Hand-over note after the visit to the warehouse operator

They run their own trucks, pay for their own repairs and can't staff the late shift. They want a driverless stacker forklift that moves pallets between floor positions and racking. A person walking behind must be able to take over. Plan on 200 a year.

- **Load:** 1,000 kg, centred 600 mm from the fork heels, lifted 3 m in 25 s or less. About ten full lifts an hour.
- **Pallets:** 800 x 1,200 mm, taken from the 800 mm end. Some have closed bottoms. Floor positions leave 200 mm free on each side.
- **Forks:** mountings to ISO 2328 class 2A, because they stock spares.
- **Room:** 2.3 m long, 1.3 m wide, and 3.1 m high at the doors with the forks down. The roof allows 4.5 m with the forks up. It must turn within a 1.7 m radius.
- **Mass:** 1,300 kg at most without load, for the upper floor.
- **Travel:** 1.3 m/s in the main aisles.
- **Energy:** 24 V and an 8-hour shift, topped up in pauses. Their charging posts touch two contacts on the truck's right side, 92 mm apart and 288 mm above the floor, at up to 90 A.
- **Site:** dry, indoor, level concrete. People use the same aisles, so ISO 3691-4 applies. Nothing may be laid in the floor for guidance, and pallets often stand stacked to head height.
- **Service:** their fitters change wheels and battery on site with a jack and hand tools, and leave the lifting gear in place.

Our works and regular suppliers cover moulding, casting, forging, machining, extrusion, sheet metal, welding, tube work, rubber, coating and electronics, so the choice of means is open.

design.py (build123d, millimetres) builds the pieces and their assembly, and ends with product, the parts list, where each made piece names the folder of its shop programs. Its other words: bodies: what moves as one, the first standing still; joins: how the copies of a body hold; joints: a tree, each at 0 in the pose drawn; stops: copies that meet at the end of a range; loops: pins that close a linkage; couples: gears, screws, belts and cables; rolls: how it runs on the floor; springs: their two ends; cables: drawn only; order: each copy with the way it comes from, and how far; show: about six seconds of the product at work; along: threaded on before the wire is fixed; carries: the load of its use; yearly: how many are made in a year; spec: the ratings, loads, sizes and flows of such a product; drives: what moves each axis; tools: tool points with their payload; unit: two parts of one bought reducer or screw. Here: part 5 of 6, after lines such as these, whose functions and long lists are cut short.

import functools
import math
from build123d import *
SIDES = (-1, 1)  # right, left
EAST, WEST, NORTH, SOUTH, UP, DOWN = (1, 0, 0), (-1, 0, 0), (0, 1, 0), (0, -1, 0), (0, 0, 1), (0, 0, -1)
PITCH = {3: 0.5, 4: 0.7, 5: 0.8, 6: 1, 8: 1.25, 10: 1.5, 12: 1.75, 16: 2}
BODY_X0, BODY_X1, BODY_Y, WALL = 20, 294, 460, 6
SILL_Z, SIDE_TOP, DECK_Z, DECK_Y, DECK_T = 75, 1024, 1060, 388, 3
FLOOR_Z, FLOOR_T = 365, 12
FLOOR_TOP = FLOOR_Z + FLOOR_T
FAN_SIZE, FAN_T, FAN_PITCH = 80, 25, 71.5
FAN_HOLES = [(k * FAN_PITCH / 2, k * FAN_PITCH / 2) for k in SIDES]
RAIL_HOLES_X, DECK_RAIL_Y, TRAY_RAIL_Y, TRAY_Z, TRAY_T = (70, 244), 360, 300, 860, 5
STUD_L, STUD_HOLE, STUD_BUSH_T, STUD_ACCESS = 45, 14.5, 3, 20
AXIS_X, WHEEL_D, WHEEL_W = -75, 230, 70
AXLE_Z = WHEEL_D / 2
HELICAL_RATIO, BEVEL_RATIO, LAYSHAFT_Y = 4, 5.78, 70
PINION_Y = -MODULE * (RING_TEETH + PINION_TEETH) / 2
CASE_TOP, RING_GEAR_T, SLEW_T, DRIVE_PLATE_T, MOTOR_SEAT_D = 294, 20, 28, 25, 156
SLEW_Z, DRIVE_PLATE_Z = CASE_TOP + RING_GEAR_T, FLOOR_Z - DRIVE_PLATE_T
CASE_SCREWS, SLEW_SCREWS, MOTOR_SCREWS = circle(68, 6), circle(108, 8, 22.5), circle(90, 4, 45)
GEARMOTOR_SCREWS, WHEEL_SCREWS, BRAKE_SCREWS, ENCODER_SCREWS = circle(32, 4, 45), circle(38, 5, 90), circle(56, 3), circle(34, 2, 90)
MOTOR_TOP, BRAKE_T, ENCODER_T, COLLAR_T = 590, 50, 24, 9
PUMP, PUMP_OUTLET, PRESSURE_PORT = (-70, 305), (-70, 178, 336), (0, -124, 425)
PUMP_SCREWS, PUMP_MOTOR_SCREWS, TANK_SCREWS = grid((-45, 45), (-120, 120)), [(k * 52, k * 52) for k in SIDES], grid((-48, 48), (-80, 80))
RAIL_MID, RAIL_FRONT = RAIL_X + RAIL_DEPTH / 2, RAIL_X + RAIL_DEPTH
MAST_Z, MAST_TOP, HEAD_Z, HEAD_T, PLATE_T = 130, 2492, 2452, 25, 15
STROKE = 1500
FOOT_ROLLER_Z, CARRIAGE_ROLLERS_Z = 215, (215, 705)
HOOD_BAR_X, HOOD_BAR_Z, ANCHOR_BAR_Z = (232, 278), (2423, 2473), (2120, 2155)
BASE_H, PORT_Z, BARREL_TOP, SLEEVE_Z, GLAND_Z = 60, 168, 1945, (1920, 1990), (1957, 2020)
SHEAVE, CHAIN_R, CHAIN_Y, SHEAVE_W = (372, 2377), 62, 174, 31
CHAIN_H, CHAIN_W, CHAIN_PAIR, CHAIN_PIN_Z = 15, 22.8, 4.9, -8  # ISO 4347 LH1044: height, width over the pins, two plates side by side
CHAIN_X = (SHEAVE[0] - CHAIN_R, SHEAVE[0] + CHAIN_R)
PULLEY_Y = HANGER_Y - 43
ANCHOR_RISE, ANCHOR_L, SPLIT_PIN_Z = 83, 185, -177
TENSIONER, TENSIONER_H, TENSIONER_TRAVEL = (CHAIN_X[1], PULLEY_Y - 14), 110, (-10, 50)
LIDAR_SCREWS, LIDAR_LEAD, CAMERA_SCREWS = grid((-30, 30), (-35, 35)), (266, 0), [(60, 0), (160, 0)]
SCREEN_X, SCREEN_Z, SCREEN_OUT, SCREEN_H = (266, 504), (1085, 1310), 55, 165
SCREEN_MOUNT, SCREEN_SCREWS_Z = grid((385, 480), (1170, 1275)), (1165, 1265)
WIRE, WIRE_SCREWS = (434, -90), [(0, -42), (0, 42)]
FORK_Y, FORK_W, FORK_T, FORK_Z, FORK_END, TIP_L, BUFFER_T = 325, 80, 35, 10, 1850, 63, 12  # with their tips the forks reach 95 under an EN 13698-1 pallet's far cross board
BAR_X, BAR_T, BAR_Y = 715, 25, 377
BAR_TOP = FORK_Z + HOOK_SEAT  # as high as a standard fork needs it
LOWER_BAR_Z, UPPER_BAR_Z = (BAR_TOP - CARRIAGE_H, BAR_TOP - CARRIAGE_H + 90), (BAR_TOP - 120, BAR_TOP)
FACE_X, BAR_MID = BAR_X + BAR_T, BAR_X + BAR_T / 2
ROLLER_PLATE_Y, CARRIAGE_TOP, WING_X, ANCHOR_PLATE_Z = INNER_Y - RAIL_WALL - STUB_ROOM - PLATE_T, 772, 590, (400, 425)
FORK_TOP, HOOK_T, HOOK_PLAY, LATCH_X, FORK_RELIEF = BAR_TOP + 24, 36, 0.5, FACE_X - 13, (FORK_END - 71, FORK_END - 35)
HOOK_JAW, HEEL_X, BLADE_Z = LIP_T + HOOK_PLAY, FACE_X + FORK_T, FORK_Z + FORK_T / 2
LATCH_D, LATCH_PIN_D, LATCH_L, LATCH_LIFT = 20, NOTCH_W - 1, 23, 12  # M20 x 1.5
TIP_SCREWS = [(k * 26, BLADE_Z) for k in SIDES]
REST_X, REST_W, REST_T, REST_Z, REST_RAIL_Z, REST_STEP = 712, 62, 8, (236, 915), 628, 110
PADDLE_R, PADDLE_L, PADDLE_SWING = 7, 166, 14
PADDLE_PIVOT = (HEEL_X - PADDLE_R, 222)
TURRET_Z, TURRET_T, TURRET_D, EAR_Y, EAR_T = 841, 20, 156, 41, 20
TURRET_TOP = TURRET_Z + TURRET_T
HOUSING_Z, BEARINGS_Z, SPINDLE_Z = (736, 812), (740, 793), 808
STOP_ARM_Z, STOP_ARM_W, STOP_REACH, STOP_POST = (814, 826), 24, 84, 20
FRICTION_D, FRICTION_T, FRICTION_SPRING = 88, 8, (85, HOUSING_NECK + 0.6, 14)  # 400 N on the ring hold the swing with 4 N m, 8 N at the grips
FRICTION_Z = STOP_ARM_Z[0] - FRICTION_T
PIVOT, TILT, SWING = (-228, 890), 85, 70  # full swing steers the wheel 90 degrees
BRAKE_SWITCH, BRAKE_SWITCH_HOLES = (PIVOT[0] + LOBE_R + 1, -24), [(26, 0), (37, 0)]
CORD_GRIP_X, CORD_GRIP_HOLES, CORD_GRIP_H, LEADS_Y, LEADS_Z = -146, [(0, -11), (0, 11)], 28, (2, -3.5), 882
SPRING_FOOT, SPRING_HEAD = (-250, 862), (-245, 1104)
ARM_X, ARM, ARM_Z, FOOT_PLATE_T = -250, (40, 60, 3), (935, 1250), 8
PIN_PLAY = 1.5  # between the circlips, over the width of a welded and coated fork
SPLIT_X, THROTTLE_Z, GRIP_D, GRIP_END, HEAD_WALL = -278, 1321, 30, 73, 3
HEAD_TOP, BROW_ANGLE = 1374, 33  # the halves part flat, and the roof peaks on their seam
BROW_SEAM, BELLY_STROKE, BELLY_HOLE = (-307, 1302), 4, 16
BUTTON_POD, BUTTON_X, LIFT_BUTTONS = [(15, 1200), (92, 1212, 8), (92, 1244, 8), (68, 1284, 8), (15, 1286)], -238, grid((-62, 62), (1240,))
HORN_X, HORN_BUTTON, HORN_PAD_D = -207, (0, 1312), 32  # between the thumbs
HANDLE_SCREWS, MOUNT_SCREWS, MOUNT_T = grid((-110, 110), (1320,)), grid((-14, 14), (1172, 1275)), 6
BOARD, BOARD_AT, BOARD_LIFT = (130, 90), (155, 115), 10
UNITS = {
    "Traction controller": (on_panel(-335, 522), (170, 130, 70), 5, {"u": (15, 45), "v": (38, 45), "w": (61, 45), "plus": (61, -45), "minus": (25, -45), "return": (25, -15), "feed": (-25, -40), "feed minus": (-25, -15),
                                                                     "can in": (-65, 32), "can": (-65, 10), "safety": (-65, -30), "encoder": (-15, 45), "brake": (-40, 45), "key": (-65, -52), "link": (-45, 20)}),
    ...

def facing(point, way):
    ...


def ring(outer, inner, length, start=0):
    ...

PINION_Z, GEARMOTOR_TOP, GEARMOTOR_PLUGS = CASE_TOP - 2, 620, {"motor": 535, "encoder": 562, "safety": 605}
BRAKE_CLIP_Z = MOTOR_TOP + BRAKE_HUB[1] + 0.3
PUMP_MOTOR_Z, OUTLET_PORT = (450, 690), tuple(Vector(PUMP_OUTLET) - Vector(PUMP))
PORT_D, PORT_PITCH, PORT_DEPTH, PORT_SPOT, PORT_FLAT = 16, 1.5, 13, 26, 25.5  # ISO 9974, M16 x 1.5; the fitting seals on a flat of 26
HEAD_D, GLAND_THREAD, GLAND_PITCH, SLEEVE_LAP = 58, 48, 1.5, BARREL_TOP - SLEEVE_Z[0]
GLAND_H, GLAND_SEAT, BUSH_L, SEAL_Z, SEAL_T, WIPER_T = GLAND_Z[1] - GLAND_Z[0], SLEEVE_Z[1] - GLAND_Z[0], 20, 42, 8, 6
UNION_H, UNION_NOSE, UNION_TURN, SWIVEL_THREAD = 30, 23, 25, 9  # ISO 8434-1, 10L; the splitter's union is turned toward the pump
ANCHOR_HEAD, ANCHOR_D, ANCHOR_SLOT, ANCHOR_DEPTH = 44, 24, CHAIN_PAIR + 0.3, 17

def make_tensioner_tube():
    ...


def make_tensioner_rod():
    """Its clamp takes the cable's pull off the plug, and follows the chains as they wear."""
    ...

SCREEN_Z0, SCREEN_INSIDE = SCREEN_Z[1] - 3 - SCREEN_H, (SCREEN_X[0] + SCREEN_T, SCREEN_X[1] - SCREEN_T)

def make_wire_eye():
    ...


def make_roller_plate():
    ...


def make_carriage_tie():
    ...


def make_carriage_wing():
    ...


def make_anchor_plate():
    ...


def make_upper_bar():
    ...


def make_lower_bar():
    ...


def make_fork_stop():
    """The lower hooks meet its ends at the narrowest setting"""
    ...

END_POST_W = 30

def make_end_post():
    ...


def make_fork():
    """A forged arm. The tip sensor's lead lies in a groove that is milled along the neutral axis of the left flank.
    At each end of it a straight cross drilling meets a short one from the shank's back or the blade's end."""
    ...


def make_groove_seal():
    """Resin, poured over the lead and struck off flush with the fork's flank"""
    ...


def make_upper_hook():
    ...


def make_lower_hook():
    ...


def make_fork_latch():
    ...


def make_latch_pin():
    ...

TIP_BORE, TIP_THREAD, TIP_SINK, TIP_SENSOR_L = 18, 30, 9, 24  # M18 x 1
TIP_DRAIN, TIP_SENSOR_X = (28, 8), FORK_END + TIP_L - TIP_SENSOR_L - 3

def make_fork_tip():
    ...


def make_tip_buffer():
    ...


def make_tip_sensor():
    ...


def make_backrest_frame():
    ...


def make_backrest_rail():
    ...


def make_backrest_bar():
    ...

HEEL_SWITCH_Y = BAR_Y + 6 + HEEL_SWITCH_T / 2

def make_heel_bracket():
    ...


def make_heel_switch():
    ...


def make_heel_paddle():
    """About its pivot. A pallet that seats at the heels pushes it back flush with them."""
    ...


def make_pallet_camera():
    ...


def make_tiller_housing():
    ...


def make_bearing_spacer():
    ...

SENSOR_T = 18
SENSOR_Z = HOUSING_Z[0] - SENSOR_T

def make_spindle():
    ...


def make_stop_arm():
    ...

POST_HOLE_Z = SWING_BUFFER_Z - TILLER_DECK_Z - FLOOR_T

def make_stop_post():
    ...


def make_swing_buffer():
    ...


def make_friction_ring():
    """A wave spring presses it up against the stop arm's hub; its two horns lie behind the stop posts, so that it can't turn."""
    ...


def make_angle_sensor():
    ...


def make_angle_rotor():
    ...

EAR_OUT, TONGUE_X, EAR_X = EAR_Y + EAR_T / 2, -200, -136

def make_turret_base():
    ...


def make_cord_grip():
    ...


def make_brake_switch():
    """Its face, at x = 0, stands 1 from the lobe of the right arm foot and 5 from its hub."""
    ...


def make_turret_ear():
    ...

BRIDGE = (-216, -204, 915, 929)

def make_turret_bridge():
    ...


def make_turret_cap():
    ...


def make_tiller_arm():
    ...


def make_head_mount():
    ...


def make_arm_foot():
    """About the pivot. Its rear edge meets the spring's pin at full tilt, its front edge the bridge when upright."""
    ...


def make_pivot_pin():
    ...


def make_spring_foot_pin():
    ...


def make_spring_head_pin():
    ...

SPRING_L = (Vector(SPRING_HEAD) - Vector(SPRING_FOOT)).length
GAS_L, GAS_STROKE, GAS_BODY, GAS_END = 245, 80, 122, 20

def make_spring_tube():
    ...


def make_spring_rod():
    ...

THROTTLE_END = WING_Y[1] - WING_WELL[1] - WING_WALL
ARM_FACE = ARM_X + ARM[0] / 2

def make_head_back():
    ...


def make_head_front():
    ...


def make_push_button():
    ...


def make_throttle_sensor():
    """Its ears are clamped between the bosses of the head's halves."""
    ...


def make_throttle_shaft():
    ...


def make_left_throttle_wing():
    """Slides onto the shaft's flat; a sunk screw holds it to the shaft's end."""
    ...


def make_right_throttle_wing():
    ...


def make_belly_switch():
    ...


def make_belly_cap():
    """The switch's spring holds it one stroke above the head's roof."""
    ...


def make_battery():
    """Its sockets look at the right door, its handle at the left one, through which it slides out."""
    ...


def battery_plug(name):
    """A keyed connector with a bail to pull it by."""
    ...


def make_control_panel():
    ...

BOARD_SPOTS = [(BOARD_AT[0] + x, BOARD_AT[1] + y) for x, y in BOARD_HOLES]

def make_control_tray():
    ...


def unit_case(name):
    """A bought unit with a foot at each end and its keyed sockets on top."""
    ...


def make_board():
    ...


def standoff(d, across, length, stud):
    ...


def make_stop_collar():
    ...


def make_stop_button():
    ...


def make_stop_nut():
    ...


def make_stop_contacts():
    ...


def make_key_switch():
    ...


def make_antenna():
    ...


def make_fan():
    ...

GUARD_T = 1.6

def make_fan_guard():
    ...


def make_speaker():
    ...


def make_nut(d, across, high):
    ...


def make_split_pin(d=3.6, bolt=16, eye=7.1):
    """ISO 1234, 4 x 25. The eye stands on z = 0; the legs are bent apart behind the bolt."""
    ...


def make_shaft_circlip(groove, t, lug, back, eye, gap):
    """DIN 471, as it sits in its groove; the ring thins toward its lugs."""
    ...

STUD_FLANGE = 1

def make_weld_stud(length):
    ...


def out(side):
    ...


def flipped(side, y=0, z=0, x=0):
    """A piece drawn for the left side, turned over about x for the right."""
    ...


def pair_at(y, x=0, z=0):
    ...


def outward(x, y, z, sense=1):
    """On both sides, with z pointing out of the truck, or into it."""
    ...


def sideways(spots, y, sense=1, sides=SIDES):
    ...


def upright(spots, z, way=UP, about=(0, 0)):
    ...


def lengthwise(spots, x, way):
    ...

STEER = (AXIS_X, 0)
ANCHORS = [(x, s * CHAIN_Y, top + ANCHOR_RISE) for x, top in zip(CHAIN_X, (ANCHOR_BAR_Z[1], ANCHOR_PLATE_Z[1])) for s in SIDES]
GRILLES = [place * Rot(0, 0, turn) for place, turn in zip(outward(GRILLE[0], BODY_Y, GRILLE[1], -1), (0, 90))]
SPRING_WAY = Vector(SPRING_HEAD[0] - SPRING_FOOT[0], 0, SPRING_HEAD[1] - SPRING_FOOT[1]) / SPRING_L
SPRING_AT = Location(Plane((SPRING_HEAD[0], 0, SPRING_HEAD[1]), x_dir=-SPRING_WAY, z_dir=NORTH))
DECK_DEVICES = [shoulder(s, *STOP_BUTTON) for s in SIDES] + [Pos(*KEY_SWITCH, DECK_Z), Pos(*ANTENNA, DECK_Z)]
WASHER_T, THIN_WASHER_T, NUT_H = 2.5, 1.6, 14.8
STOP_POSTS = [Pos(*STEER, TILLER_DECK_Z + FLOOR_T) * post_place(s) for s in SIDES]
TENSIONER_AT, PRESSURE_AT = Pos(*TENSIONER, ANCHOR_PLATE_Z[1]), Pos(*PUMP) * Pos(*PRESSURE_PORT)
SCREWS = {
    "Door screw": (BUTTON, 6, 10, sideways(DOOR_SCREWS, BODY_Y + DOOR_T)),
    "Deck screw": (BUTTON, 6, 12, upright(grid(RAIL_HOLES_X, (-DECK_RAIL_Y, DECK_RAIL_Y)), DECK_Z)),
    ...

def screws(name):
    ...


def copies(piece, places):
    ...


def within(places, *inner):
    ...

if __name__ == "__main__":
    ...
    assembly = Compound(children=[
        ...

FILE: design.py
        *copies(make_shaft_circlip(5.7, 0.7, 2.7, 1.3, 1.2, 1.5), within([Pos(x, y, z + CHAIN_PIN_Z) for x, y, z in ANCHORS], *outward(0, ANCHOR_D / 2, 0))),  # Chain circlip
        *copies(make_nut(16, 24, NUT_H), [Pos(x, y, z - ANCHOR_RISE) for x, y, z in ANCHORS]),  # Anchor lock nut
        *copies(make_nut(16, 24, NUT_H), [Pos(x, s * CHAIN_Y, z - NUT_H) for x, z in zip(CHAIN_X, (ANCHOR_BAR_Z[0], ANCHOR_PLATE_Z[0])) for s in SIDES]),  # Anchor nut
        *copies(make_split_pin(), [facing((x, y - math.copysign(8, y), z + SPLIT_PIN_Z), out(-math.copysign(1, y))) for x, y, z in ANCHORS]),  # Split pin
        # carriage
        *copies(make_roller_plate(), pair_at(ROLLER_PLATE_Y + PLATE_T / 2)),  # Roller plate
        Pos(WING_X + 6, 0, 0) * make_carriage_tie(),  # Carriage tie-1
        *copies(make_carriage_wing(), [Pos(WING_X + 6, 0, 0) * Rot(0, 0, 180 * (s < 0)) for s in SIDES]),  # Carriage wing
        Pos(0, 0, ANCHOR_PLATE_Z[0]) * make_anchor_plate(),  # Anchor plate-1
        Location() * make_upper_bar(),  # Upper bar-1
        Location() * make_lower_bar(),  # Lower bar-1
        Pos(BAR_X, 0, LOWER_BAR_Z[0]) * make_fork_stop(),  # Fork stop-1
        *copies(make_end_post(), pair_at(BAR_Y - END_POST_W / 2, BAR_MID)),  # End post
        *copies(make_fork(), pair_at(FORK_Y)),  # Fork
        *copies(make_upper_hook(), pair_at(FORK_Y)),  # Upper hook
        *copies(make_lower_hook(), pair_at(FORK_Y)),  # Lower hook
        *copies(make_groove_seal(), pair_at(FORK_Y)),  # Groove seal
        *copies(make_fork_latch(), pair_at(FORK_Y, LATCH_X, FORK_TOP)),  # Fork latch
        *copies(make_latch_pin(), pair_at(FORK_Y, LATCH_X, FORK_TOP)),  # Latch pin
        *copies(make_fork_tip(), pair_at(FORK_Y, FORK_END, FORK_Z)),  # Fork tip
        *copies(make_tip_buffer(), pair_at(FORK_Y, FORK_END + TIP_L + BUFFER_T / 2)),  # Tip buffer
        *copies(make_tip_sensor(), lengthwise([(s * FORK_Y, BLADE_Z) for s in SIDES], TIP_SENSOR_X, EAST)),  # Tip sensor
        Location() * make_backrest_frame(),  # Backrest frame-1
        Pos(REST_X + 8, 0, REST_RAIL_Z) * make_backrest_rail(),  # Backrest rail-1
        *copies(make_backrest_bar(), [Pos(REST_X + 8, (k - 2.5) * REST_STEP, REST_RAIL_Z) for k in range(6)]),  # Backrest bar
        *copies(make_heel_bracket(), pair_at(BAR_Y + 3)),  # Heel bracket
        *copies(make_heel_switch(), pair_at(HEEL_SWITCH_Y)),  # Heel switch
        *copies(make_heel_paddle(), within(pair_at(HEEL_SWITCH_Y, *PADDLE_PIVOT), Rot(0, -PADDLE_SWING, 0))),  # Heel paddle
        TENSIONER_AT * make_tensioner_tube(),  # Tensioner tube-1
        TENSIONER_AT * make_tensioner_rod(),  # Tensioner rod-1
        Pos(BAR_MID, 0, LOWER_BAR_Z[1]) * make_pallet_camera(),  # Pallet camera-1
        Pos(*WIRE, ANCHOR_PLATE_Z[0]) * make_wire_eye(),  # Wire eye-1
        # tiller
        Pos(*STEER, HOUSING_Z[0]) * make_tiller_housing(),  # Tiller housing-1
        *copies(ring(33.6, 25, 15), [Pos(*STEER, z) for z in BEARINGS_Z]),  # Spindle inner ring
        *copies(ring(52, 33.7, 15), [Pos(*STEER, z) for z in BEARINGS_Z]),  # Spindle outer ring
        Pos(*STEER, BEARINGS_Z[0] + 15) * make_bearing_spacer(),  # Bearing spacer-1
        Pos(*STEER, SPINDLE_Z) * make_spindle(),  # Spindle-1

        Pos(*STEER, STOP_ARM_Z[0]) * make_stop_arm(),  # Stop arm-1
        *copies(make_stop_post(), STOP_POSTS),  # Stop post
        *copies(make_swing_buffer(), within(STOP_POSTS, facing((0, 0, POST_HOLE_Z), EAST))),  # Swing buffer
        Pos(*STEER, FRICTION_Z) * make_friction_ring(),  # Friction ring-1
        Pos(*STEER, FRICTION_Z - FRICTION_SPRING[2]) * ring(*FRICTION_SPRING),  # Friction spring-1
        Pos(*STEER, SENSOR_Z) * make_angle_sensor(),  # Angle sensor-1
        flipped(-1, 0, HOUSING_Z[0], AXIS_X) * make_angle_rotor(),  # Angle rotor-1
        Pos(*BRAKE_SWITCH, TURRET_TOP) * make_brake_switch(),  # Brake switch-1
        Pos(CORD_GRIP_X, 0, TURRET_TOP) * make_cord_grip(),  # Cord grip-1
        Pos(*STEER, TURRET_Z) * make_turret_base(),  # Turret base-1
        *copies(make_turret_ear(), pair_at(EAR_Y)),  # Turret ear
        Pos(BRIDGE[0], 0, BRIDGE[2]) * make_turret_bridge(),  # Turret bridge-1
        Pos(*STEER, TURRET_TOP) * make_turret_cap(),  # Turret cap-1
        Pos(ARM_X, 0, 0) * make_tiller_arm(),  # Tiller arm-1
        Pos(ARM_FACE + MOUNT_T / 2, 0, 0) * make_head_mount(),  # Head mount-1
        *copies(make_arm_foot(), pair_at((ARM[1] - FOOT_PLATE_T) / 2, *PIVOT)),  # Arm foot
        facing((PIVOT[0], 0, PIVOT[1]), NORTH) * make_pivot_pin(),  # Pivot pin-1
        *copies(make_shaft_circlip(19, 1.2, 4, 2.6, 2, 3.6), sideways([PIVOT], EAR_OUT + PIN_PLAY / 2) + [Pos(*STEER, BRAKE_CLIP_Z)]),  # Pin circlip
        SPRING_AT * Pos(SPRING_L - GAS_L) * make_spring_rod(),  # Gas spring rod-1
        SPRING_AT * make_spring_tube(),  # Gas spring tube-1
        facing((SPRING_FOOT[0], 0, SPRING_FOOT[1]), NORTH) * make_spring_foot_pin(),  # Spring foot pin-1
        facing((SPRING_HEAD[0], 0, SPRING_HEAD[1]), NORTH) * make_spring_head_pin(),  # Spring head pin-1
        *copies(make_shaft_circlip(7.6, 0.8, 3.2, 1.5, 1.2, 1.8), sideways([SPRING_FOOT], EAR_OUT + PIN_PLAY / 2) + sideways([SPRING_HEAD], (ARM[1] + PIN_PLAY) / 2)),  # Spring circlip
        *copies(ring(12, 8.2, 21.6), outward(SPRING_HEAD[0], 5.2, SPRING_HEAD[1])),  # Spring sleeve
        Location() * make_head_back(),  # Head back-1
        Location() * make_head_front(),  # Head front-1
        *copies(make_push_button(), lengthwise(LIFT_BUTTONS, BUTTON_X, EAST)),  # Lift button
        facing((HORN_X, *HORN_BUTTON), EAST) * make_push_button(),  # Horn button-1
        *copies(make_nut(16, 19, 4), lengthwise(LIFT_BUTTONS, BUTTON_X - HEAD_WALL, WEST) + lengthwise([HORN_BUTTON], HORN_X - HEAD_WALL, WEST)),  # Button nut
        Pos(SPLIT_X, 0, THROTTLE_Z) * make_throttle_sensor(),  # Throttle sensor-1
        Pos(SPLIT_X, 0, THROTTLE_Z) * make_throttle_shaft(),  # Throttle shaft-1
        Pos(SPLIT_X, 0, THROTTLE_Z) * make_right_throttle_wing(),  # Right throttle wing-1
        Pos(SPLIT_X, 0, THROTTLE_Z) * make_left_throttle_wing(),  # Left throttle wing-1
        Location() * make_belly_switch(),  # Belly switch-1
        Location() * make_belly_cap(),  # Belly cap-1
        # electrics
        Location() * make_battery(),  # Battery-1
        Location() * battery_plug("Battery plug"),  # Battery plug-1
        Location() * battery_plug("Charge plug"),  # Charge plug-1
        Pos(BODY_X0, 0, 0) * make_control_panel(),  # Control panel-1
        Pos(0, 0, TRAY_Z) * make_control_tray(),  # Control tray-1
        UNITS["Traction controller"][0] * unit_case("Traction controller"),  # Traction controller-1
        UNITS["Steering controller"][0] * unit_case("Steering controller"),  # Steering controller-1
        UNITS["Main fuse"][0] * unit_case("Main fuse"),  # Main fuse-1
        UNITS["Steering fuse"][0] * unit_case("Steering fuse"),  # Steering fuse-1
        UNITS["Charge fuse"][0] * unit_case("Charge fuse"),  # Charge fuse-1
        UNITS["Line contactor"][0] * unit_case("Line contactor"),  # Line contactor-1
        UNITS["Pump controller"][0] * unit_case("Pump controller"),  # Pump controller-1
        UNITS["Computer"][0] * unit_case("Computer"),  # Computer-1
        UNITS["Safety controller"][0] * unit_case("Safety controller"),  # Safety controller-1
        UNITS["Converter"][0] * unit_case("Converter"),  # Converter-1
        UNITS["Router"][0] * unit_case("Router"),  # Router-1
        UNITS["Inertial sensor"][0] * unit_case("Inertial sensor"),  # Inertial sensor-1
        UNITS["Junction box"][0] * unit_case("Junction box"),  # Junction box-1
        Pos(*BOARD_AT, TRAY_Z + TRAY_T + BOARD_LIFT) * make_board(),  # Board-1
        *copies(standoff(3, 5.5, BOARD_LIFT, 5), upright(BOARD_SPOTS, TRAY_Z + TRAY_T)),  # Board standoff
        *copies(make_stop_collar(), DECK_DEVICES[:2]),  # Stop collar
        *copies(make_stop_button(), DECK_DEVICES[:2]),  # Stop button
        *copies(make_stop_nut(), within(DECK_DEVICES[:2], Pos(0, 0, 2 - DECK_T))),  # Stop nut
        *copies(make_stop_contacts(), DECK_DEVICES[:2]),  # Stop contacts
        DECK_DEVICES[2] * make_key_switch(),  # Key switch-1
        DECK_DEVICES[3] * make_antenna(),  # Antenna-1
        DECK_DEVICES[2] * Pos(0, 0, -DECK_T - 6) * make_nut(22, 27, 6),  # Key switch nut-1
        DECK_DEVICES[3] * Pos(0, 0, -DECK_T - 5) * make_nut(16, 21, 5),  # Antenna nut-1
        *copies(make_fan_guard(), [GRILLES[0] * Pos(0, 0, STUD_FLANGE + z) for z in (0, GUARD_T + FAN_T)]),  # Fan guard
        GRILLES[0] * Pos(0, 0, STUD_FLANGE + GUARD_T) * make_fan(),  # Fan-1
        GRILLES[1] * Pos(0, 0, STUD_FLANGE) * make_speaker(),  # Speaker-1
        *copies(make_weld_stud(36), within(GRILLES[:1], *upright(FAN_HOLES, 0))),  # Fan stud
        *copies(make_weld_stud(11), within(GRILLES[1:], *upright(FAN_HOLES, 0))),  # Speaker stud
        *copies(make_nut(4, 7, 3.2), within(GRILLES[:1], *upright(FAN_HOLES, STUD_FLANGE + 2 * GUARD_T + FAN_T)) + within(GRILLES[1:], *upright(FAN_HOLES, STUD_FLANGE + 3))),  # Stud nut
        # screws
        *screws("Door screw"),  # Door screw
        *screws("Deck screw"),  # Deck screw
        *screws("Tray screw"),  # Tray screw
        *screws("Bumper screw"),  # Bumper screw
        *screws("Pod screw"),  # Pod screw
        *screws("Cowl screw"),  # Cowl screw
        *screws("Leg cover screw"),  # Leg cover screw
        *screws("Mast bolt"),  # Mast bolt
        *screws("Keeper screw"),  # Keeper screw
        *screws("Caster screw"),  # Caster screw
        *screws("Axle screw"),  # Axle screw
        *screws("Bogie screw"),  # Bogie screw
        *screws("Drive bolt"),  # Drive bolt
        *screws("Slew screw"),  # Slew screw
        *screws("Case screw"),  # Case screw
        *screws("Motor screw"),  # Motor screw
        *screws("Gearmotor screw"),  # Gearmotor screw
        *screws("Pinion screw"),  # Pinion screw
        *screws("Wheel screw"),  # Wheel screw
        *screws("Brake screw"),  # Brake screw
        *screws("Encoder screw"),  # Encoder screw
        *screws("Hub screw"),  # Hub screw
        *screws("Pump screw"),  # Pump screw
        *screws("Pump motor screw"),  # Pump motor screw
        *screws("Tank screw"),  # Tank screw
        *screws("Panel screw"),  # Panel screw
        *screws("Controller screw"),  # Controller screw
        *screws("Module screw"),  # Module screw
        *screws("Junction screw"),  # Junction screw
        *screws("Board screw"),  # Board screw
        *screws("Battery screw"),  # Battery screw
        *screws("Slide screw"),  # Slide screw
        *screws("Fuse screw"),  # Fuse screw
        *screws("Cylinder screw"),  # Cylinder screw
        *screws("Plunger screw"),  # Plunger screw
        *screws("Piston screw"),  # Piston screw
        *screws("Strap screw"),  # Strap screw
        *screws("Clamp screw"),  # Clamp screw
        *screws("Strip screw"),  # Strip screw
        *screws("Splitter screw"),  # Splitter screw
        *screws("Wire encoder screw"),  # Wire encoder screw
        *screws("Sheave screw"),  # Sheave screw
        *screws("Pulley screw"),  # Pulley screw
        *screws("Clip screw"),  # Clip screw
        *screws("Duct screw"),  # Duct screw
        *screws("Arch screw"),  # Arch screw
        *screws("Lidar screw"),  # Lidar screw
        *screws("Visor screw"),  # Visor screw
        *screws("Camera screw"),  # Camera screw
        *screws("Housing screw"),  # Housing screw
        *screws("Screen screw"),  # Screen screw
        *screws("Lamp screw"),  # Lamp screw
        *screws("Backrest screw"),  # Backrest screw
        *screws("Heel screw"),  # Heel screw
        *screws("Switch screw"),  # Switch screw
        *screws("Tip screw"),  # Tip screw
        *screws("Pallet camera screw"),  # Pallet camera screw
        *screws("Flange screw"),  # Flange screw
        *screws("Sensor screw"),  # Sensor screw
        *screws("Collar screw"),  # Collar screw
        *screws("Brake switch screw"),  # Brake switch screw
        *screws("Grip screw"),  # Grip screw
        *screws("Cap screw"),  # Cap screw
        *screws("Arm screw"),  # Arm screw
        *screws("Wing screw"),  # Wing screw
        *screws("Head screw"),  # Head screw
        *screws("Charger screw"),  # Charger screw
        *screws("Sonar screw"),  # Sonar screw
        *screws("Scanner screw"),  # Scanner screw
    ])


# ================================================================ product
def each(name, *numbers):
    """Copies by number; all of a screw's copies if none is given."""
    return [f"{name}-{k}" for k in numbers or range(1, len(SCREWS[name][3]) + 1)]


def one(*names):
    return [f"{name}-1" for name in names]


def two(*names):
    return [f"{name}-{k}" for name in names for k in (1, 2)]


def thread(d, start, end, male=False, pitch=None):
    return {"male": male, "d": d, "pitch": pitch or PITCH[d], "from": list(start), "to": list(end)}


def tapped(d, depth, points, way):
    return [thread(d, p, Vector(p) - Vector(way) * depth) for p in points]


GREY, BLACK, ZINC, BARE, TAN = "#4d4e52 paint", "#1b1b1d paint", "zinc steel", "steel", "#c49a4a plastic"
DARK, NYLON, ALLOY = "#232326 plastic", "#303033 plastic", "aluminium"
S235, S355, DC01, C45 = "mild steel S235", "structural steel S355", "steel DC01", "steel C45"
MADE = [
    (S355, GREY, ["Cross beam", "Leg", "Leg end", "Leg cheek", "Left leg cheek", "Leg nose", "Leg gusset", "Mast stay", "Mast pad", "Foot pad", "Floor plate", "Floor web", "Mast foot", "Hood cheek", "Hood bar", "Anchor bar",
                  "Tie gusset", "Middle tie", "Right outer rail", "Left outer rail", "Drive plate", "Front wall", "Bulkhead", "Side plate"]),
    (S355, BLACK, ["Inner rail", "Roller track", "Inner tie", "Mast head", "Sheave hanger", "Roller plate", "Carriage tie", "Carriage wing", "Anchor plate", "Upper bar", "Lower bar", "Fork stop", "End post",
                   "Bogie link", "Cylinder base", "Barrel", "Gland sleeve", "Turret base", "Turret ear", "Turret bridge", "Spindle", "Stop arm", "Roller stub", "Sheave stub"]),
    (S355, GREY, ["Tiller arm", "Arm foot", "Head mount", "Backrest frame"]),
    (S235, GREY, ["Bay rib", "Tiller deck", "Box rail", "Battery rail", "Battery keeper", "Clip lug", "Caster web", "Caster shelf", "Skirt", "Pod back", "Arch", "Visor", "Stop post",
                  "Backrest rail", "Backrest bar", "Heel bracket", "Fork tip", "Right pod", "Left pod", "Pod lid", "Pod floor"]),
    (DC01, GREY, ["Right leg cover", "Left leg cover", "Deck", "Door", "Cylinder strap", "Cylinder clamp", "Lower duct", "Upper duct", "Screen housing", "Screen side"]),
    ("alloy steel 42CrMo4", "blackened steel", ["Chain anchor", "Ring gear", "Pinion", "Roller axle", "Bogie pin", "Pivot pin", "Spring foot pin", "Spring head pin", "Top roller pin", "Mast pin"]),
    (C45, "blackened steel", ["Sheave", "Gland"]),
    (S235, ZINC, ["Roller spacer", "Top roller shim", "Bearing spacer", "Caster shim", "Mast shim", "Strip shim", "Oil pipe"]),
    ("hardened shaft steel", "blackened steel", ["Plunger"]),
    ("phosphor bronze", "bronze", ["Piston"]),
    ("aluminium 6061-T6", ALLOY, ["Splitter", "Tiller housing", "Control panel", "Control tray", "Stop tube"]),
    ("acetal (POM)", "#55565a plastic", ["Bearing strip", "Thrust button", "Cable pulley", "Battery strip"]),
    ("ABS", "#3fa9f0 plastic", ["Blue cover", "Cover lug"]),
    ("ABS", "#4d4e52 plastic", ["Cowl", "Cover insert", "Lamp holder"]),
    ("PA6-GF30", "#3c3d40 plastic", ["Head back", "Head front"]),
    ("PC-ABS", DARK, ["Turret cap"]),
    ("PC-ABS", "#d9a233 plastic", ["Right throttle wing", "Left throttle wing"]),
    ("PA12", NYLON, ["Cable clip", "Lamp bar"]),
    ("rubber", "black rubber", ["Tip buffer"]),
    ("acetal (POM)", "#5fbf55 plastic", ["Charging plate"]),
    ("FR4", "green", ["Board"]),
    ("acetal (POM)", "white plastic", ["Friction ring"]),
]
pieces = {name: {"folder": name.lower().replace(" ", "_"), "material": material, "finish": finish} for material, finish, names in MADE for name in names}
pieces["Gland"]["threads"] = [thread(GLAND_THREAD, (0, 0, 0), (0, 0, GLAND_SEAT - 4), True, GLAND_PITCH)]
pieces["Gland sleeve"]["threads"] = [thread(GLAND_THREAD, (0, 0, SLEEVE_Z[1] - SLEEVE_Z[0] - 4), (0, 0, SLEEVE_LAP), False, GLAND_PITCH)]
pieces["Fork tip"]["threads"] = [thread(TIP_BORE, (TIP_L, 0, FORK_T / 2), (TIP_L - TIP_THREAD, 0, FORK_T / 2), False, 1)]
pieces.update({name: {"bought": f"{standard} {'' if standard == 'TAPPING' else 'M'}{d}x{length}", "finish": "blackened steel"} for name, (standard, d, length, _) in SCREWS.items()})
pieces.update({name: {"bought": standard} for name, standard in {
    "Roller inner ring": "BEARING 6204", "Roller outer ring": "BEARING 6204", "Spindle inner ring": "BEARING 6205", "Spindle outer ring": "BEARING 6205", "Gland ring": "ORING 45x2.5",
    "Anchor nut": "ISO4032 M16", "Anchor lock nut": "ISO4032 M16", "Stud nut": "ISO4032 M4",
    "Charging nut": "ISO4032 M8", "Charging washer": "ISO7089 M8", "Standoff nut": "ISO4032 M8", "Clamp nut": "ISO4032 M6", "Lug insert": "INSERT M5x8"}.items()})
pieces.update({name: {"bought": f"ISO7089 M{d}", "finish": "blackened steel"} for name, d in (("Cowl washer", 8), ("Arch washer", 6))})


def buy(sold_as, parts, material="steel"):
    """parts: name: (finish, grams) or (finish, grams, threads)."""
    for name, (finish, grams, *threads) in parts.items():
        pieces[name] = {"bought": sold_as, "material": material, "finish": finish, "grams": grams, **({"threads": threads[0]} if threads else {})}


def port_stud(way):
    return [thread(PORT_D, (0, 0, 0), Vector(way) * 12, True, PORT_PITCH)]


buy("safety contact edge on its carrier strip, formed to the skirt, 8k2 terminated", {"Bumper": ("#3a3b3e plastic", 1900)}, "PVC")
buy("hexagon standoff M8 x 20, male and female", {"Cowl standoff": (ZINC, 20, [thread(8, (0, 0, 0), (0, 0, -14), True), thread(8, (0, 0, 20), (0, 0, 4))])})
buy("hexagon standoff M3 x 10, male and female", {"Board standoff": ("brass", 2, [thread(3, (0, 0, 0), (0, 0, -5), True), thread(3, (0, 0, 10), (0, 0, 4))])}, "brass")
buy("charging contact stud M8 x 45, 100 A", {"Charging stud": ("copper", 22, [thread(8, (0, 0, -10), (0, 0, -STUD_L), True)])}, "copper")
buy("insulating shoulder bush 8.2 x 14 x 22, glass-filled PPS", {"Charging bush": (DARK, 2.4)}, "PPS-GF40")
buy("bare ring terminal 25 mm2, M8", {"Charging lug": ("tin", 6.6)}, "copper")
buy("knurled thumb screw M5 x 16, with collar, head 20 x 11.5", {"Lug screw": ("stainless steel", 16.2, [thread(5, (0, 0, 0), (0, 0, -16), True)])}, "stainless steel 303")
buy("opened split pin ISO1234 4 x 25, in 16 mm pin, zinc-plated steel", {"Split pin": (ZINC, 2.924)}, "mild steel")
pieces["Split pin"]["set"] = True  # goes in straight; its legs are then bent apart
buy("shim ring 20 x 28 x 1, steel, DIN 988", {"Thrust shim": (BARE, 2.368)})
buy("shim ring 25 x 35 x 2, steel, DIN 988, from a set of 0.5, 1 and 2", {"End shim": (BARE, 7.4)})
buy("compression limiter 11 x 8.4 x 3.1", {"Cowl sleeve": (ZINC, 1)})
buy("spacer sleeve 12 x 8.2 x 21.6", {"Spring sleeve": (ZINC, 10)})
buy("spacer sleeve 8 x 5.3 x 26.5", {"Duct sleeve": (ZINC, 6)})
buy("split cable entry grommet 90 x 56 for six cables", {"Cable entry": ("black rubber", 55)}, "rubber EPDM")
buy("grommet 13 mm for a 5 mm panel", {"Pod grommet": ("black rubber", 1.7)}, "rubber EPDM")
buy("grommet 60 mm for a 6 mm panel", {"Wall grommet": ("black rubber", 11)}, "rubber EPDM")
buy("grommet 80 mm for a 6 mm panel", {"Port grommet": ("black rubber", 15)}, "rubber EPDM")
buy("grommet 50 mm for a 12 mm panel", {"Riser grommet": ("black rubber", 12)}, "rubber EPDM")
buy("grommet 20 mm for a 12 mm panel", {"Floor grommet": ("black rubber", 4)}, "rubber EPDM")
buy("spacer sleeve 18 x 10.5 x 25", {"Pulley sleeve": (ZINC, 33)})
buy("hardened anchor pin 6 x 28 with two grooves, for leaf chain LH1044", {"Chain pin": (BARE, 6)})
buy("cord grip, split block for a 6 and two 3 mm cables", {"Cord grip": (DARK, 12)}, "PA6")
buy("shaft circlip DIN 471 6 x 0.7, groove 5.7 x 0.8", {"Chain circlip": ("blackened steel", 0.143)}, "spring steel")
buy("shaft circlip DIN 471 8 x 0.8, groove 7.6 x 0.9", {"Spring circlip": ("blackened steel", 0.23)}, "spring steel")
buy("grommet 13 mm for a 2 mm panel", {"Screen grommet": ("black rubber", 1.4)}, "rubber EPDM")
buy("twin ultrasonic sensor 24 V, 2.5 m", {"Sonar": (GREY, 90)}, "ABS")
buy("safety laser scanner 24 V 4 W, 275 degrees, two OSSD outputs", {"Scanner": (GREY, 450)}, "aluminium")
buy("polyurethane load roller 115 x 54 on a steel core, 600 kg", {"Load roller": (TAN, 1900)})
buy("large washer ISO 7093 10.5 x 30 x 2.5", {"Large washer": ("blackened steel", 12)})
buy("large washer DIN 440 6.6 x 28 x 2", {"Pinion washer": (ZINC, 9)})
buy("wrapped composite bush 20 x 23 x 8", {"Pivot bush": ("bronze", 6)}, "bronze")
buy("shaft circlip DIN 471 20 x 1.2, groove 19 x 1.3", {"Pin circlip": ("blackened steel", 1.308)}, "spring steel")
buy("shaft circlip DIN 471 25 x 1.2, groove 23.9 x 1.3", {"Shaft circlip": ("blackened steel", 1.838)}, "spring steel")
buy("shaft circlip DIN 471 40 x 1.75, groove 37.5 x 1.85", {"Stub circlip": ("blackened steel", 6.01)}, "spring steel")
buy("bore circlip DIN 472 52 x 2, groove 55 x 2.15", {"Bore circlip": ("blackened steel", 8.768)}, "spring steel")
buy("spring-loaded swivel castor, 100 x 40 polyurethane, 400 kg, 14 mm travel; spring 5 x 36, free 81, 33 N/mm",
    {"Caster plate": (ZINC, 800), "Caster fork": (GREY, 1500), "Caster arm": (GREY, 650), "Caster spring": ("blackened steel", 110), "Caster wheel": (TAN, 900)})
buy("sealed slewing ring, crossed roller bearing 110 x 240 x 28", {"Slew outer ring": (BARE, 4200), "Slew inner ring": (BARE, 2900)})
buy("steering servo gearmotor 24 V 400 W 3000 rpm, planetary gearbox 50:1, two-channel multi-turn absolute safety encoder",
    {"Steering gearmotor": (BLACK, 4800, tapped(6, 12, [(x, y, FLOOR_Z) for x, y in GEARMOTOR_SCREWS], DOWN)), "Steering shaft": (BARE, 350, tapped(6, 16, [(0, 0, PINION_Z + 0.5)], DOWN))})
buy("vertical drive gearbox 23.1:1, helical and spiral bevel in oil, 1000 kg wheel load",
    {"Gear case": ("#34506e paint", 15000, tapped(8, 16, [(x, y, CASE_TOP) for x, y in CASE_SCREWS], UP)), "Input pinion": (BARE, 320), "Layshaft": (BARE, 1800),
     "Output shaft": (BARE, 2900, tapped(10, 15, [(x, y, 5) for x, y in WHEEL_SCREWS], DOWN))}, "cast iron")
buy("polyurethane drive wheel 230 x 70, five holes, 1000 kg", {"Drive wheel": (TAN, 6500)})
buy("traction induction motor 24 V 1.5 kW 2900 rpm with temperature sensor",
    {"Traction stator": (ALLOY, 13000, tapped(6, 12, [(x, y, MOTOR_TOP) for x, y in BRAKE_SCREWS], UP)), "Traction rotor": (BARE, 6000)})
buy("spring-applied brake 16 N m, 24 V 30 W", {"Brake body": (BLACK, 3200, tapped(4, 8, [(x, y, BRAKE_T) for x, y in ENCODER_SCREWS], UP)), "Brake disc": (BARE, 300)})
buy("two-channel sine-cosine safety encoder 1024 lines, hollow shaft 12 with a locking collar, 5 V",
    {"Encoder case": (DARK, 160), "Encoder hub": (BARE, 35, tapped(4, 6, [(-12, 0, ENCODER_T + COLLAR_T / 2)], WEST))}, "aluminium")
buy("hydraulic power unit 24 V 3 kW, 3.2 cc gear pump, relief set at 150 bar, check and proportional lowering valves, 4.5 l tank",
    {"Pump block": (ALLOY, 7000, tapped(6, 15, [(x, y, PUMP_MOTOR_Z[0]) for x, y in PUMP_MOTOR_SCREWS], UP) + [thread(10, PRESSURE_PORT, Vector(PRESSURE_PORT) - Vector(UP) * 12, False, 1)]
                    + [thread(PORT_D, OUTLET_PORT, Vector(OUTLET_PORT) + Vector(UP) * (PORT_DEPTH + 2), False, PORT_PITCH)]),
     "Oil tank": ("#e6e2d0 plastic", 5000, tapped(5, 10, [(x, y, FLOOR_TOP) for x, y in TANK_SCREWS], UP)), "Pump motor": (BLACK, 12500)}, "aluminium")
buy("two-channel pressure sensor 250 bar, 24 V, M10 x 1 with a captive seal", {"Pressure sensor": ("stainless steel", 70, [thread(10, (0, 0, 0), (0, 0, -9), True, 1)])}, "stainless steel 304")
buy("wrapped composite bush 35 x 39 x 20", {"Gland bush": ("bronze", 35)}, "bronze")
buy("hydraulic rod seal 35 x 45 x 7, polyurethane u-cup, 400 bar", {"Rod seal": ("#2a62b0 plastic", 4.22)}, "TPU")
buy("rod wiper 35 x 43 x 6, press-in, polyurethane", {"Wiper": (DARK, 5)}, "TPU")
buy("bleed valve M5 with drain spout, 400 bar", {"Bleeder": ("blackened steel", 20, [thread(5, (0, 0, 0), (5, 0, 0), True)])})
buy("adjustable elbow, cutting ring 12L, M16 x 1.5 with a captive ED seal", {"Elbow": (ZINC, 110, port_stud(NORTH))})
buy("hose-burst valve in an adjustable elbow, cutting ring 12L, M16 x 1.5 with a captive ED seal", {"Burst valve": (ZINC, 120, port_stud(NORTH))})
buy("adjustable 90 degree elbow union 10L, 315 bar, stud M16 x 1.5 with a captive ED seal",
    {"Hose union": (ZINC, 95, port_stud(DOWN) + [thread(PORT_D, (UNION_NOSE, 0, UNION_H), (UNION_NOSE - 12, 0, UNION_H), True, PORT_PITCH)])})
buy("crimped end of the hydraulic hose DN8 2SN, 420 long, swivel nut 10L, M16 x 1.5, 315 bar", {"Hose end": (ZINC, 78, [thread(PORT_D, (0, 0, 0), (0, 0, SWIVEL_THREAD), False, PORT_PITCH)])})
buy("sealed track roller bearing 25 x 70 x 25, static 40 kN", {"Top roller race": (BARE, 130), "Top roller": (BARE, 510)})
buy("sealed mast roller bearing 40 x 125 x 30, static 60 kN", {"Guide race": (BARE, 430), "Guide roller": (BARE, 2100)})
buy("double-row ball bearing 3205-2RS, 25 x 52 x 20.6", {"Sheave race": (BARE, 65), "Sheave bearing": (BARE, 115)})
buy("leaf chain LH1044, 15.875 pitch, 4 x 4 lacing, 66.7 kN, end links", {"Chain end": ("blackened steel", 130)})
buy("dome lidar 360 degrees, 24 V 10 W", {"Lidar": (DARK, 650, tapped(6, 12, [(x, y, 0) for x, y in LIDAR_SCREWS], DOWN))}, "aluminium")
buy("safety-rated 3D camera 24 V 8 W, protective field 68 x 58 degrees to 4 m, two OSSD outputs", {"Camera": (DARK, 750, tapped(5, 10, [(x, y, 0) for x, y in CAMERA_SCREWS], UP))}, "aluminium")
buy("touch screen 10 inch, 24 V 8 W", {"Screen": ("#b9babd plastic", 1000, [t for x, way in zip(SCREEN_INSIDE, (WEST, EAST))
                                                                             for t in tapped(4, 9, [(x, 18 - SCREEN_OUT, z) for z in SCREEN_SCREWS_Z], way)])}, "ABS")
buy("three-colour LED strip 300 mm, 24 V 3 W", {"Light strip": ("#5fbf55 plastic", 80)}, "PC")
buy("two-channel draw-wire safety encoder 3.5 m, 24 V", {"Wire encoder": (ALLOY, 700)}, "aluminium")
buy("wire eye M6", {"Wire eye": (ZINC, 10, [thread(6, (0, 0, 0), (0, 0, 12), True)])})
buy("forged fork arm 1150 x 80 x 35, ISO 2328 class 2A with its hooks, grooved and drilled for a tip sensor, then proved to ISO 2330 for 500 kg at 600 mm",
    {"Fork": (GREY, 33900, tapped(8, 20, [(FORK_END, y, z) for y, z in TIP_SCREWS], EAST)), "Lower hook": (GREY, 520),
     "Upper hook": (GREY, 610, [thread(LATCH_D, (LATCH_X, 0, FORK_TOP), (LATCH_X, 0, BAR_TOP), False, 1.5)])}, "alloy steel 42CrMo4")
buy("two-part polyurethane potting resin, 90 Shore A", {"Groove seal": ("#4d4e52 plastic", 36)}, "TPU")
buy("cable tensioner with a clamp for 8 mm, 60 mm travel, 40 N spring inside, stud M8", {"Tensioner tube": (ZINC, 130, [thread(8, (0, 0, 0), (0, 0, -12), True)]), "Tensioner rod": (DARK, 45)})
buy("fork locking plunger M20 x 1.5, 15 mm pin, 12 mm travel, spring inside",
    {"Fork latch": ("blackened steel", 36, [thread(LATCH_D, (0, 0, 0), (0, 0, -LATCH_L), True, 1.5)]), "Latch pin": ("blackened steel", 58)})
buy("photoelectric sensor M18 x 1, 24 V", {"Tip sensor": (DARK, 25, [thread(TIP_BORE, (0, 0, 0), (0, 0, TIP_SENSOR_L), True, 1)])}, "brass")
buy("pallet-seated limit switch 24 V with a sprung paddle", {"Heel switch": (DARK, 140), "Heel paddle": (BLACK, 90)}, "PA6")
buy("pallet camera 24 V 4 W", {"Pallet camera": (DARK, 260)}, "aluminium")
buy("inductive safety switch 24 V, 8 mm face, range 2 mm", {"Brake switch": (DARK, 30)}, "PA6")
buy("absolute angle sensor, hollow shaft 20 with a locking collar, two channels, 24 V",
    {"Angle sensor": (DARK, 130), "Angle rotor": (BARE, 70, tapped(4, 8, [(-18, 0, SENSOR_T + COLLAR_T / 2)], WEST))}, "aluminium")
buy("gas spring with eyes 8/18, stroke 80, length 245, 300 N", {"Gas spring tube": (BLACK, 98), "Gas spring rod": ("chrome", 68)})
buy("multi-turn wave spring with flat shim ends for a 70 mm shaft, 85 outside, free 34, fitted 14, solid 8, 20 N/mm", {"Friction spring": (BARE, 70)}, "spring steel")
buy("rubber buffer 20 x 10, 70 Shore A, one stud M6 x 18", {"Swing buffer": ("black rubber", 11, [thread(6, (0, 0, 0), (0, 0, -18), True)])}, "rubber NR")
buy("push button 16 mm, 24 V, 1 NO", {"Lift button": ("#d9a233 plastic", 8, [thread(16, (0, 0, 0), (0, 0, -12), True, 1)])}, "PA6")
buy("black push button 16 mm, 24 V, 1 NO", {"Horn button": (DARK, 8, [thread(16, (0, 0, 0), (0, 0, -12), True, 1)])}, "PA6")
buy("two-channel Hall throttle sensor with a centring spring of 0.15 N m, end stops and terminals for the head's buttons, 5 V",
    {"Throttle sensor": (DARK, 40), "Throttle shaft": (BARE, 48, [t for s in SIDES for t in tapped(3, 8, [(0, s * THROTTLE_END, 0)], out(s))])}, "PA6")
buy("belly reverse switch with a sprung red cap, 4 mm stroke, 24 V, 1 NO + 1 NC", {"Belly switch": (DARK, 20), "Belly cap": ("#d8202c plastic", 50)}, "PA6")
buy("LiFePO4 battery 24 V 180 Ah in a steel case with a handle, with its own 400 A fuse, protection board, thermistors, CAN, and a main relay that its pilot loop holds", {"Battery": ("#2f3b47 paint", 60000)})
buy("keyed battery connector 24 V 320 A with pilot contacts and a handle", {"Battery plug": ("#b03028 plastic", 420)}, "PA6-GF30")
buy("keyed battery connector 24 V 120 A with a handle", {"Charge plug": ("grey plastic", 180)}, "PA6-GF30")
buy("AC traction controller 24 V 250 A with keyed logic supply, precharge, brake output and safe torque off", {"Traction controller": (DARK, 1900)}, "aluminium")
buy("steering servo controller 24 V 60 A with keyed logic supply, precharge and two-channel safe torque off", {"Steering controller": (DARK, 600)}, "aluminium")
buy("fuse holder with 300 A main fuse and 10 A control fuse", {"Main fuse": ("#d8d4c8 plastic", 160)}, "PBT-GF30")
buy("fuse holder with 60 A fuse", {"Steering fuse": ("#d8d4c8 plastic", 50)}, "PBT-GF30")
buy("fuse holder with 100 A fuse", {"Charge fuse": ("#d8d4c8 plastic", 130)}, "PBT-GF30")
buy("line contactor 24 V 400 A with a mirror contact", {"Line contactor": (DARK, 900)}, "PBT-GF30")
buy("pump motor controller 24 V 250 A with keyed logic supply, precharge and two-channel safe torque off", {"Pump controller": (DARK, 700)}, "aluminium")
buy("fanless vehicle computer 24 V 45 W", {"Computer": (ALLOY, 1900)}, "aluminium")
buy("two-channel programmable safety controller 24 V 6 W, with analogue inputs, CAN master and Ethernet", {"Safety controller": ("#e2c019 plastic", 600)}, "PC")
buy("isolated DC converter 24 V to 24 V, 200 W", {"Converter": (ALLOY, 480)}, "aluminium")
buy("wireless router 24 V 5 W, powered over its network cable", {"Router": (DARK, 190)}, "aluminium")
buy("inertial sensor 5 V 0.5 W", {"Inertial sensor": ("#b03028 paint", 40)}, "aluminium")
buy("sensor junction box 24 V, five M12 sockets", {"Junction box": (DARK, 280)}, "PA6")
buy("emergency stop button 22 mm, 40 mm head, twist release, 2 NC",
    {"Stop collar": (DARK, 14, [thread(22, (0, 0, -13), (0, 0, -0.5), True, 1.5)]), "Stop button": ("#d8202c plastic", 14), "Stop nut": ("grey plastic", 4, [thread(22, (0, 0, -8), (0, 0, -2), False, 1.5)]),
     "Stop contacts": ("grey plastic", 28)}, "PA6")
buy("key selector switch 22 mm, off, manual, automatic, 24 V 10 A, with two mode contacts", {"Key switch": (DARK, 70, [thread(22, (0, 0, 0), (0, 0, -14), True, 1)])}, "PA6")
buy("puck antenna 2.4 and 5 GHz", {"Antenna": ("#6a6b6f plastic", 90, [thread(16, (0, 0, 0), (0, 0, -16), True, 1)])}, "ASA")
buy("panel nut M22 x 1", {"Key switch nut": (ZINC, 8, [thread(22, (0, 0, 0), (0, 0, 6), False, 1)])})
buy("panel nut M16 x 1", {"Antenna nut": (ZINC, 5, [thread(16, (0, 0, 0), (0, 0, 5), False, 1)])})
buy("thin panel nut M16 x 1", {"Button nut": (ZINC, 3, [thread(16, (0, 0, 0), (0, 0, 4), False, 1)])})
buy("wire finger guard for an 80 mm fan", {"Fan guard": (BLACK, 20)})
buy("axial fan 80 x 80 x 25, 24 V 2 W", {"Fan": (DARK, 85)}, "PBT-GF30")
buy("warning speaker 80 mm with its amplifier, 24 V 5 W", {"Speaker": (DARK, 180)}, "ABS")
buy("weld stud M4 x 35", {"Fan stud": (BARE, 3, [thread(4, (0, 0, 1), (0, 0, 36), True)])})
buy("weld stud M4 x 10", {"Speaker stud": (BARE, 1, [thread(4, (0, 0, 1), (0, 0, 11), True)])})

# ---------------------------------------------------------------- joins; steel welds are MAG fillets, at the legs' ends and the cheeks' roots full-penetration bevel welds, the latter backed by a fillet inside; studs are capacitor-discharge welds
joins = []


def join(kind, first, *others):
    joins.extend([first, other, kind] for other in others)


join("weld", "Cross beam-1", "Front wall-1", *two("Leg", "Leg gusset", "Mast stay"))
join("weld", "Front wall-1", "Floor plate-1", "Battery keeper-1", *two("Side plate", "Mast stay"), *each("Box rail", 1, 2, 3, 4))
join("weld", "Bulkhead-1", "Floor plate-1", "Tiller deck-1", "Battery keeper-1", *two("Side plate", "Bay rib"), *each("Box rail", 1, 2, 3, 4))
join("weld", "Floor plate-1", *two("Side plate", "Bay rib", "Battery rail", "Caster web"))
join("weld", "Skirt-1", *two("Side plate", "Caster shelf"))
join("weld", "Tiller deck-1", *two("Bay rib", "Stop post"))
join("weld", "Hood bar-1", *two("Hood cheek"))
join("weld", "Anchor bar-1", "Clip lug-1", *two("Hood cheek"))
join("weld", "Middle tie-1", *two("Tie gusset"))
join("weld", "Mast head-1", *two("Inner rail", "Sheave hanger"))
join("weld", "Turret base-1", "Spindle-1", *two("Turret ear"))
join("weld", "Spindle-1", "Stop arm-1")
join("weld", "Lower bar-1", "Fork stop-1")
join("weld", "Turret bridge-1", *two("Turret ear"))
join("weld", "Tiller arm-1", "Head mount-1", *two("Arm foot"))
join("weld", "Backrest frame-1", "Backrest rail-1", *each("Backrest bar", *range(1, 7)))
join("weld", "Backrest rail-1", *each("Backrest bar", *range(1, 7)))
join("weld", "Door-1", *two("Fan stud"))
join("weld", "Door-2", *two("Speaker stud"))
join("glue", "Blue cover-1", *two("Cover insert"), *each("Cover lug", 1, 2, 3, 4))
for sheet, grommets in (("Front wall-1", two("Cable entry") + each("Wall grommet", 5, 6)), ("Bulkhead-1", each("Wall grommet", 1, 2, 3, 4)), ("Floor plate-1", two("Riser grommet") + one("Floor grommet")),
                        ("Screen housing-1", each("Screen grommet", 1, 2, 3))):
    joins += [[grommet, sheet, "snap"] for grommet in grommets]
join("press", "Traction rotor-1", "Input pinion-1")  # a push fit, whose key carries the torque
join("snap", "Pin circlip-3", "Traction rotor-1")
join("press", "Tiller housing-1", *two("Spindle outer ring"))
join("press", "Spindle-1", *two("Spindle inner ring"))
join("snap", "Bore circlip-3", "Tiller housing-1")
join("snap", "Shaft circlip-3", "Spindle-1")
join("weld", "Screen housing-1", *two("Screen side"))
join("snap", "Belly switch-1", "Head front-1")
join("press", "Battery-1", *one("Battery plug", "Charge plug"))  # pushed on by hand, held by their contacts' springs

for k, hand in ((1, "Right"), (2, "Left")):
    cheeks = f"Leg cheek-{k}", f"Left leg cheek-{k}"
    join("weld", f"Leg-{k}", f"Leg end-{k}", f"Leg gusset-{k}")
    join("weld", f"Leg end-{k}", *cheeks)
    join("weld", f"Leg nose-{k}", *cheeks)
    join("weld", f"Mast stay-{k}", f"Mast pad-{k}", f"Foot pad-{k}")
    join("weld", f"Floor web-{k}", f"Caster web-{k}", *one("Front wall", "Floor plate"))
    join("weld", f"Caster web-{k}", f"Caster shelf-{k}", f"Side plate-{k}")
    join("weld", f"{hand} pod-1", f"Pod lid-{k}", f"Pod floor-{k}", f"Pod back-{k}")
    join("weld", f"{hand} outer rail-1", "Mast foot-1", f"Hood cheek-{k}", f"Tie gusset-{k}")
    join("weld", f"Inner rail-{k}", f"Roller track-{k}", f"Roller stub-{k}", *each("Inner tie", 1, 2, 3))
    join("weld", f"Sheave hanger-{k}", f"Sheave stub-{k}")
    join("weld", f"Roller plate-{k}", f"Carriage wing-{k}", *one("Carriage tie", "Anchor plate", "Upper bar", "Lower bar"), *each("Roller stub", 2 * k + 1, 2 * k + 2))
    join("weld", f"End post-{k}", *one("Upper bar", "Lower bar"))
    join("glue", f"Fork tip-{k}", f"Tip buffer-{k}")
    join("glue", f"Fork-{k}", f"Groove seal-{k}")
    join("snap", f"Rod seal-{k}", f"Gland-{k}")
    join("snap", f"Pod grommet-{k}", f"Pod floor-{k}")
    join("snap", f"Port grommet-{k}", f"Side plate-{k}")
    join("press", f"Top roller pin-{k}", f"Hood cheek-{k}", f"{hand} outer rail-1")
    join("weld", f"Barrel-{k}", f"Cylinder base-{k}", f"Gland sleeve-{k}")
    join("press", f"Gland-{k}", f"Gland bush-{k}", f"Wiper-{k}")
    join("rests", f"Stop tube-{k}", f"Piston-{k}")
    join("crimp", f"Oil pipe-{k}", f"Elbow-{k}", f"Burst valve-{k}")  # cutting rings bite the pipe, under union nuts that can be undone
    join("press", f"Sheave-{k}", f"Sheave bearing-{k}")
    join("snap", f"Bore circlip-{k}", f"Sheave-{k}")
    join("snap", f"Shaft circlip-{k}", f"Top roller pin-{k}")
    join("glue", f"Lamp holder-{k}", f"Light strip-{k}")
    join("press", f"Arm foot-{k}", f"Pivot bush-{k + 4}")
    join("snap", f"Pin circlip-{k}", "Pivot pin-1")
for k in range(1, 5):
    join("press", f"Load roller-{k}", *each("Roller outer ring", 2 * k - 1, 2 * k))
    join("press", f"Bogie link-{k}", f"Pivot bush-{k}")
    join("press", f"Cover lug-{k}", f"Lug insert-{k}")
    join("snap", f"Spring circlip-{k}", "Spring foot pin-1" if k < 3 else "Spring head pin-1")
    joins += [[clip, f"Chain pin-{k}", "snap"] for clip in each("Chain circlip", 2 * k - 1, 2 * k)]
for k in range(1, 7):
    join("press", f"Roller stub-{k}", f"Guide race-{k}")
    join("snap", f"Stub circlip-{k}", f"Roller stub-{k}")

# ---------------------------------------------------------------- bodies and joints
ANCHOR_SET = ("Chain anchor", "Chain end", "Chain pin", "Anchor lock nut", "Anchor nut", "Split pin")
STUB_SET = ("Roller stub", "Guide race", "Stub circlip", "Thrust shim", "Thrust button")
bodies = {
    "frame": ["Cross beam-1"],
    "steering": one("Gear case", "Ring gear", "Slew inner ring") + each("Case screw"),
    "pinion": one("Pinion", "Steering shaft", "Pinion washer", "Pinion screw"),
    "drive wheel": one("Output shaft", "Drive wheel") + each("Wheel screw"),
    "layshaft": one("Layshaft"),
    "rotor": one("Traction rotor", "Input pinion", "Brake disc", "Encoder hub", "Hub screw") + ["Pin circlip-3"],
    "inner mast": two("Inner rail", "Roller track", "Sheave hanger", "Sheave stub", "Sheave race", "Plunger", "Stop tube", "Piston", "Plunger screw", "Piston screw", *STUB_SET)
    + one("Mast head", "Sheave screw", "Pulley screw", "Pulley sleeve") + each("Inner tie", 1, 2, 3) + each("Large washer", 9, 10, 11),
    "carriage": two("Roller plate", "Carriage wing", "End post", "Heel bracket", "Heel switch")
    + one("Carriage tie", "Anchor plate", "Upper bar", "Lower bar", "Fork stop", "Backrest frame", "Backrest rail", "Pallet camera", "Wire eye", "Junction box", "Tensioner tube") + each("Backrest bar", *range(1, 7))
    + [c for n in ANCHOR_SET for c in each(n, 3, 4)] + each("Chain circlip", 5, 6, 7, 8) + [c for n in STUB_SET for c in each(n, 3, 4, 5, 6)]
    + [c for n in ("Backrest screw", "Heel screw", "Switch screw", "Pallet camera screw", "Junction screw") for c in each(n)],
    "cable pulley": one("Cable pulley"),
    "tensioner": one("Tensioner rod"),
    "turret": one("Spindle", "Stop arm", "Collar screw", "Angle rotor", "Brake switch", "Cord grip", "Turret base", "Turret bridge", "Turret cap", "Pivot pin", "Spring foot pin") + two("Turret ear", "Spindle inner ring", "Cap screw", "Brake switch screw", "Grip screw", "Spring circlip", "Pin circlip")
    + ["Shaft circlip-3"],
    "tiller": one("Tiller arm", "Head mount", "Spring head pin", "Head back", "Head front", "Throttle sensor", "Belly switch", "Horn button") + two("Arm foot", "Spring sleeve", "Lift button") + each("Button nut", 1, 2, 3)
    + each("Arm screw") + each("Head screw") + each("Spring circlip", 3, 4) + each("Pivot bush", 5, 6),
    "spring rod": one("Gas spring rod"),
    "spring tube": one("Gas spring tube"),
    "throttle": one("Throttle shaft", "Right throttle wing", "Left throttle wing") + each("Wing screw"),
    "belly button": one("Belly cap"),
}
joints = []


def hinge(name, on, at, axis, moves=None, **more):
    joints.append({"name": name, "type": "hinge", "on": on, "moves": moves or name, "at": list(at), "axis": list(axis), **more})


def slide(name, on, moves, at, axis, span, **more):
    joints.append({"name": name, "type": "slide", "on": on, "moves": moves, "at": list(at), "axis": list(axis), "range": span, **more})


hinge("steering", "frame", (*STEER, SLEW_Z + SLEW_T / 2), UP, range=[-90, 90])
hinge("pinion", "frame", (AXIS_X, PINION_Y, 380), UP)
hinge("traction", "steering", (*STEER, AXLE_Z), NORTH, "drive wheel")
hinge("layshaft", "steering", (AXIS_X, LAYSHAFT_Y, 220), UP)
hinge("rotor", "frame", (*STEER, 480), UP)
slide("mast lift", "frame", "inner mast", (RAIL_MID, 0, HEAD_Z), UP, [0, STROKE])
slide("fork lift", "inner mast", "carriage", (RAIL_MID, 0, CARRIAGE_ROLLERS_Z[1]), UP, [0, STROKE])
hinge("cable pulley", "inner mast", (SHEAVE[0], PULLEY_Y, SHEAVE[1]), NORTH)
slide("tensioner", "carriage", "tensioner", TENSIONER_AT.position, UP, list(TENSIONER_TRAVEL), holds_by="load")  # the cable draws it out against its spring
hinge("tiller swing", "frame", (*STEER, 790), UP, "turret", range=[-SWING, SWING], holds_by=one("Friction ring", "Stop arm"))
hinge("tiller pitch", "turret", (PIVOT[0], 0, PIVOT[1]), SOUTH, "tiller", range=[0, TILT], holds_by="hand")  # let go, the gas spring stands it up
hinge("spring eye", "turret", (SPRING_FOOT[0], 0, SPRING_FOOT[1]), SOUTH, "spring rod")
slide("gas spring", "spring rod", "spring tube", SPRING_AT.position, SPRING_WAY, [GAS_L - GAS_STROKE - SPRING_L, GAS_L - SPRING_L])
hinge("throttle", "tiller", (SPLIT_X, 0, THROTTLE_Z), NORTH, range=[-30, 30], holds_by=one("Throttle sensor", "Throttle shaft"))  # it keeps no setting: the sensor's spring centres it
slide("belly button", "tiller", "belly button", (SPLIT_X, 0, HEAD_TOP), DOWN, [0, BELLY_STROKE], holds_by=one("Belly cap", "Belly switch"))  # it keeps no setting: the switch's spring returns it
wheels, side_stops, springs = [["traction", "Drive wheel-1"]], [], []
BOGIE_ROCK = 5
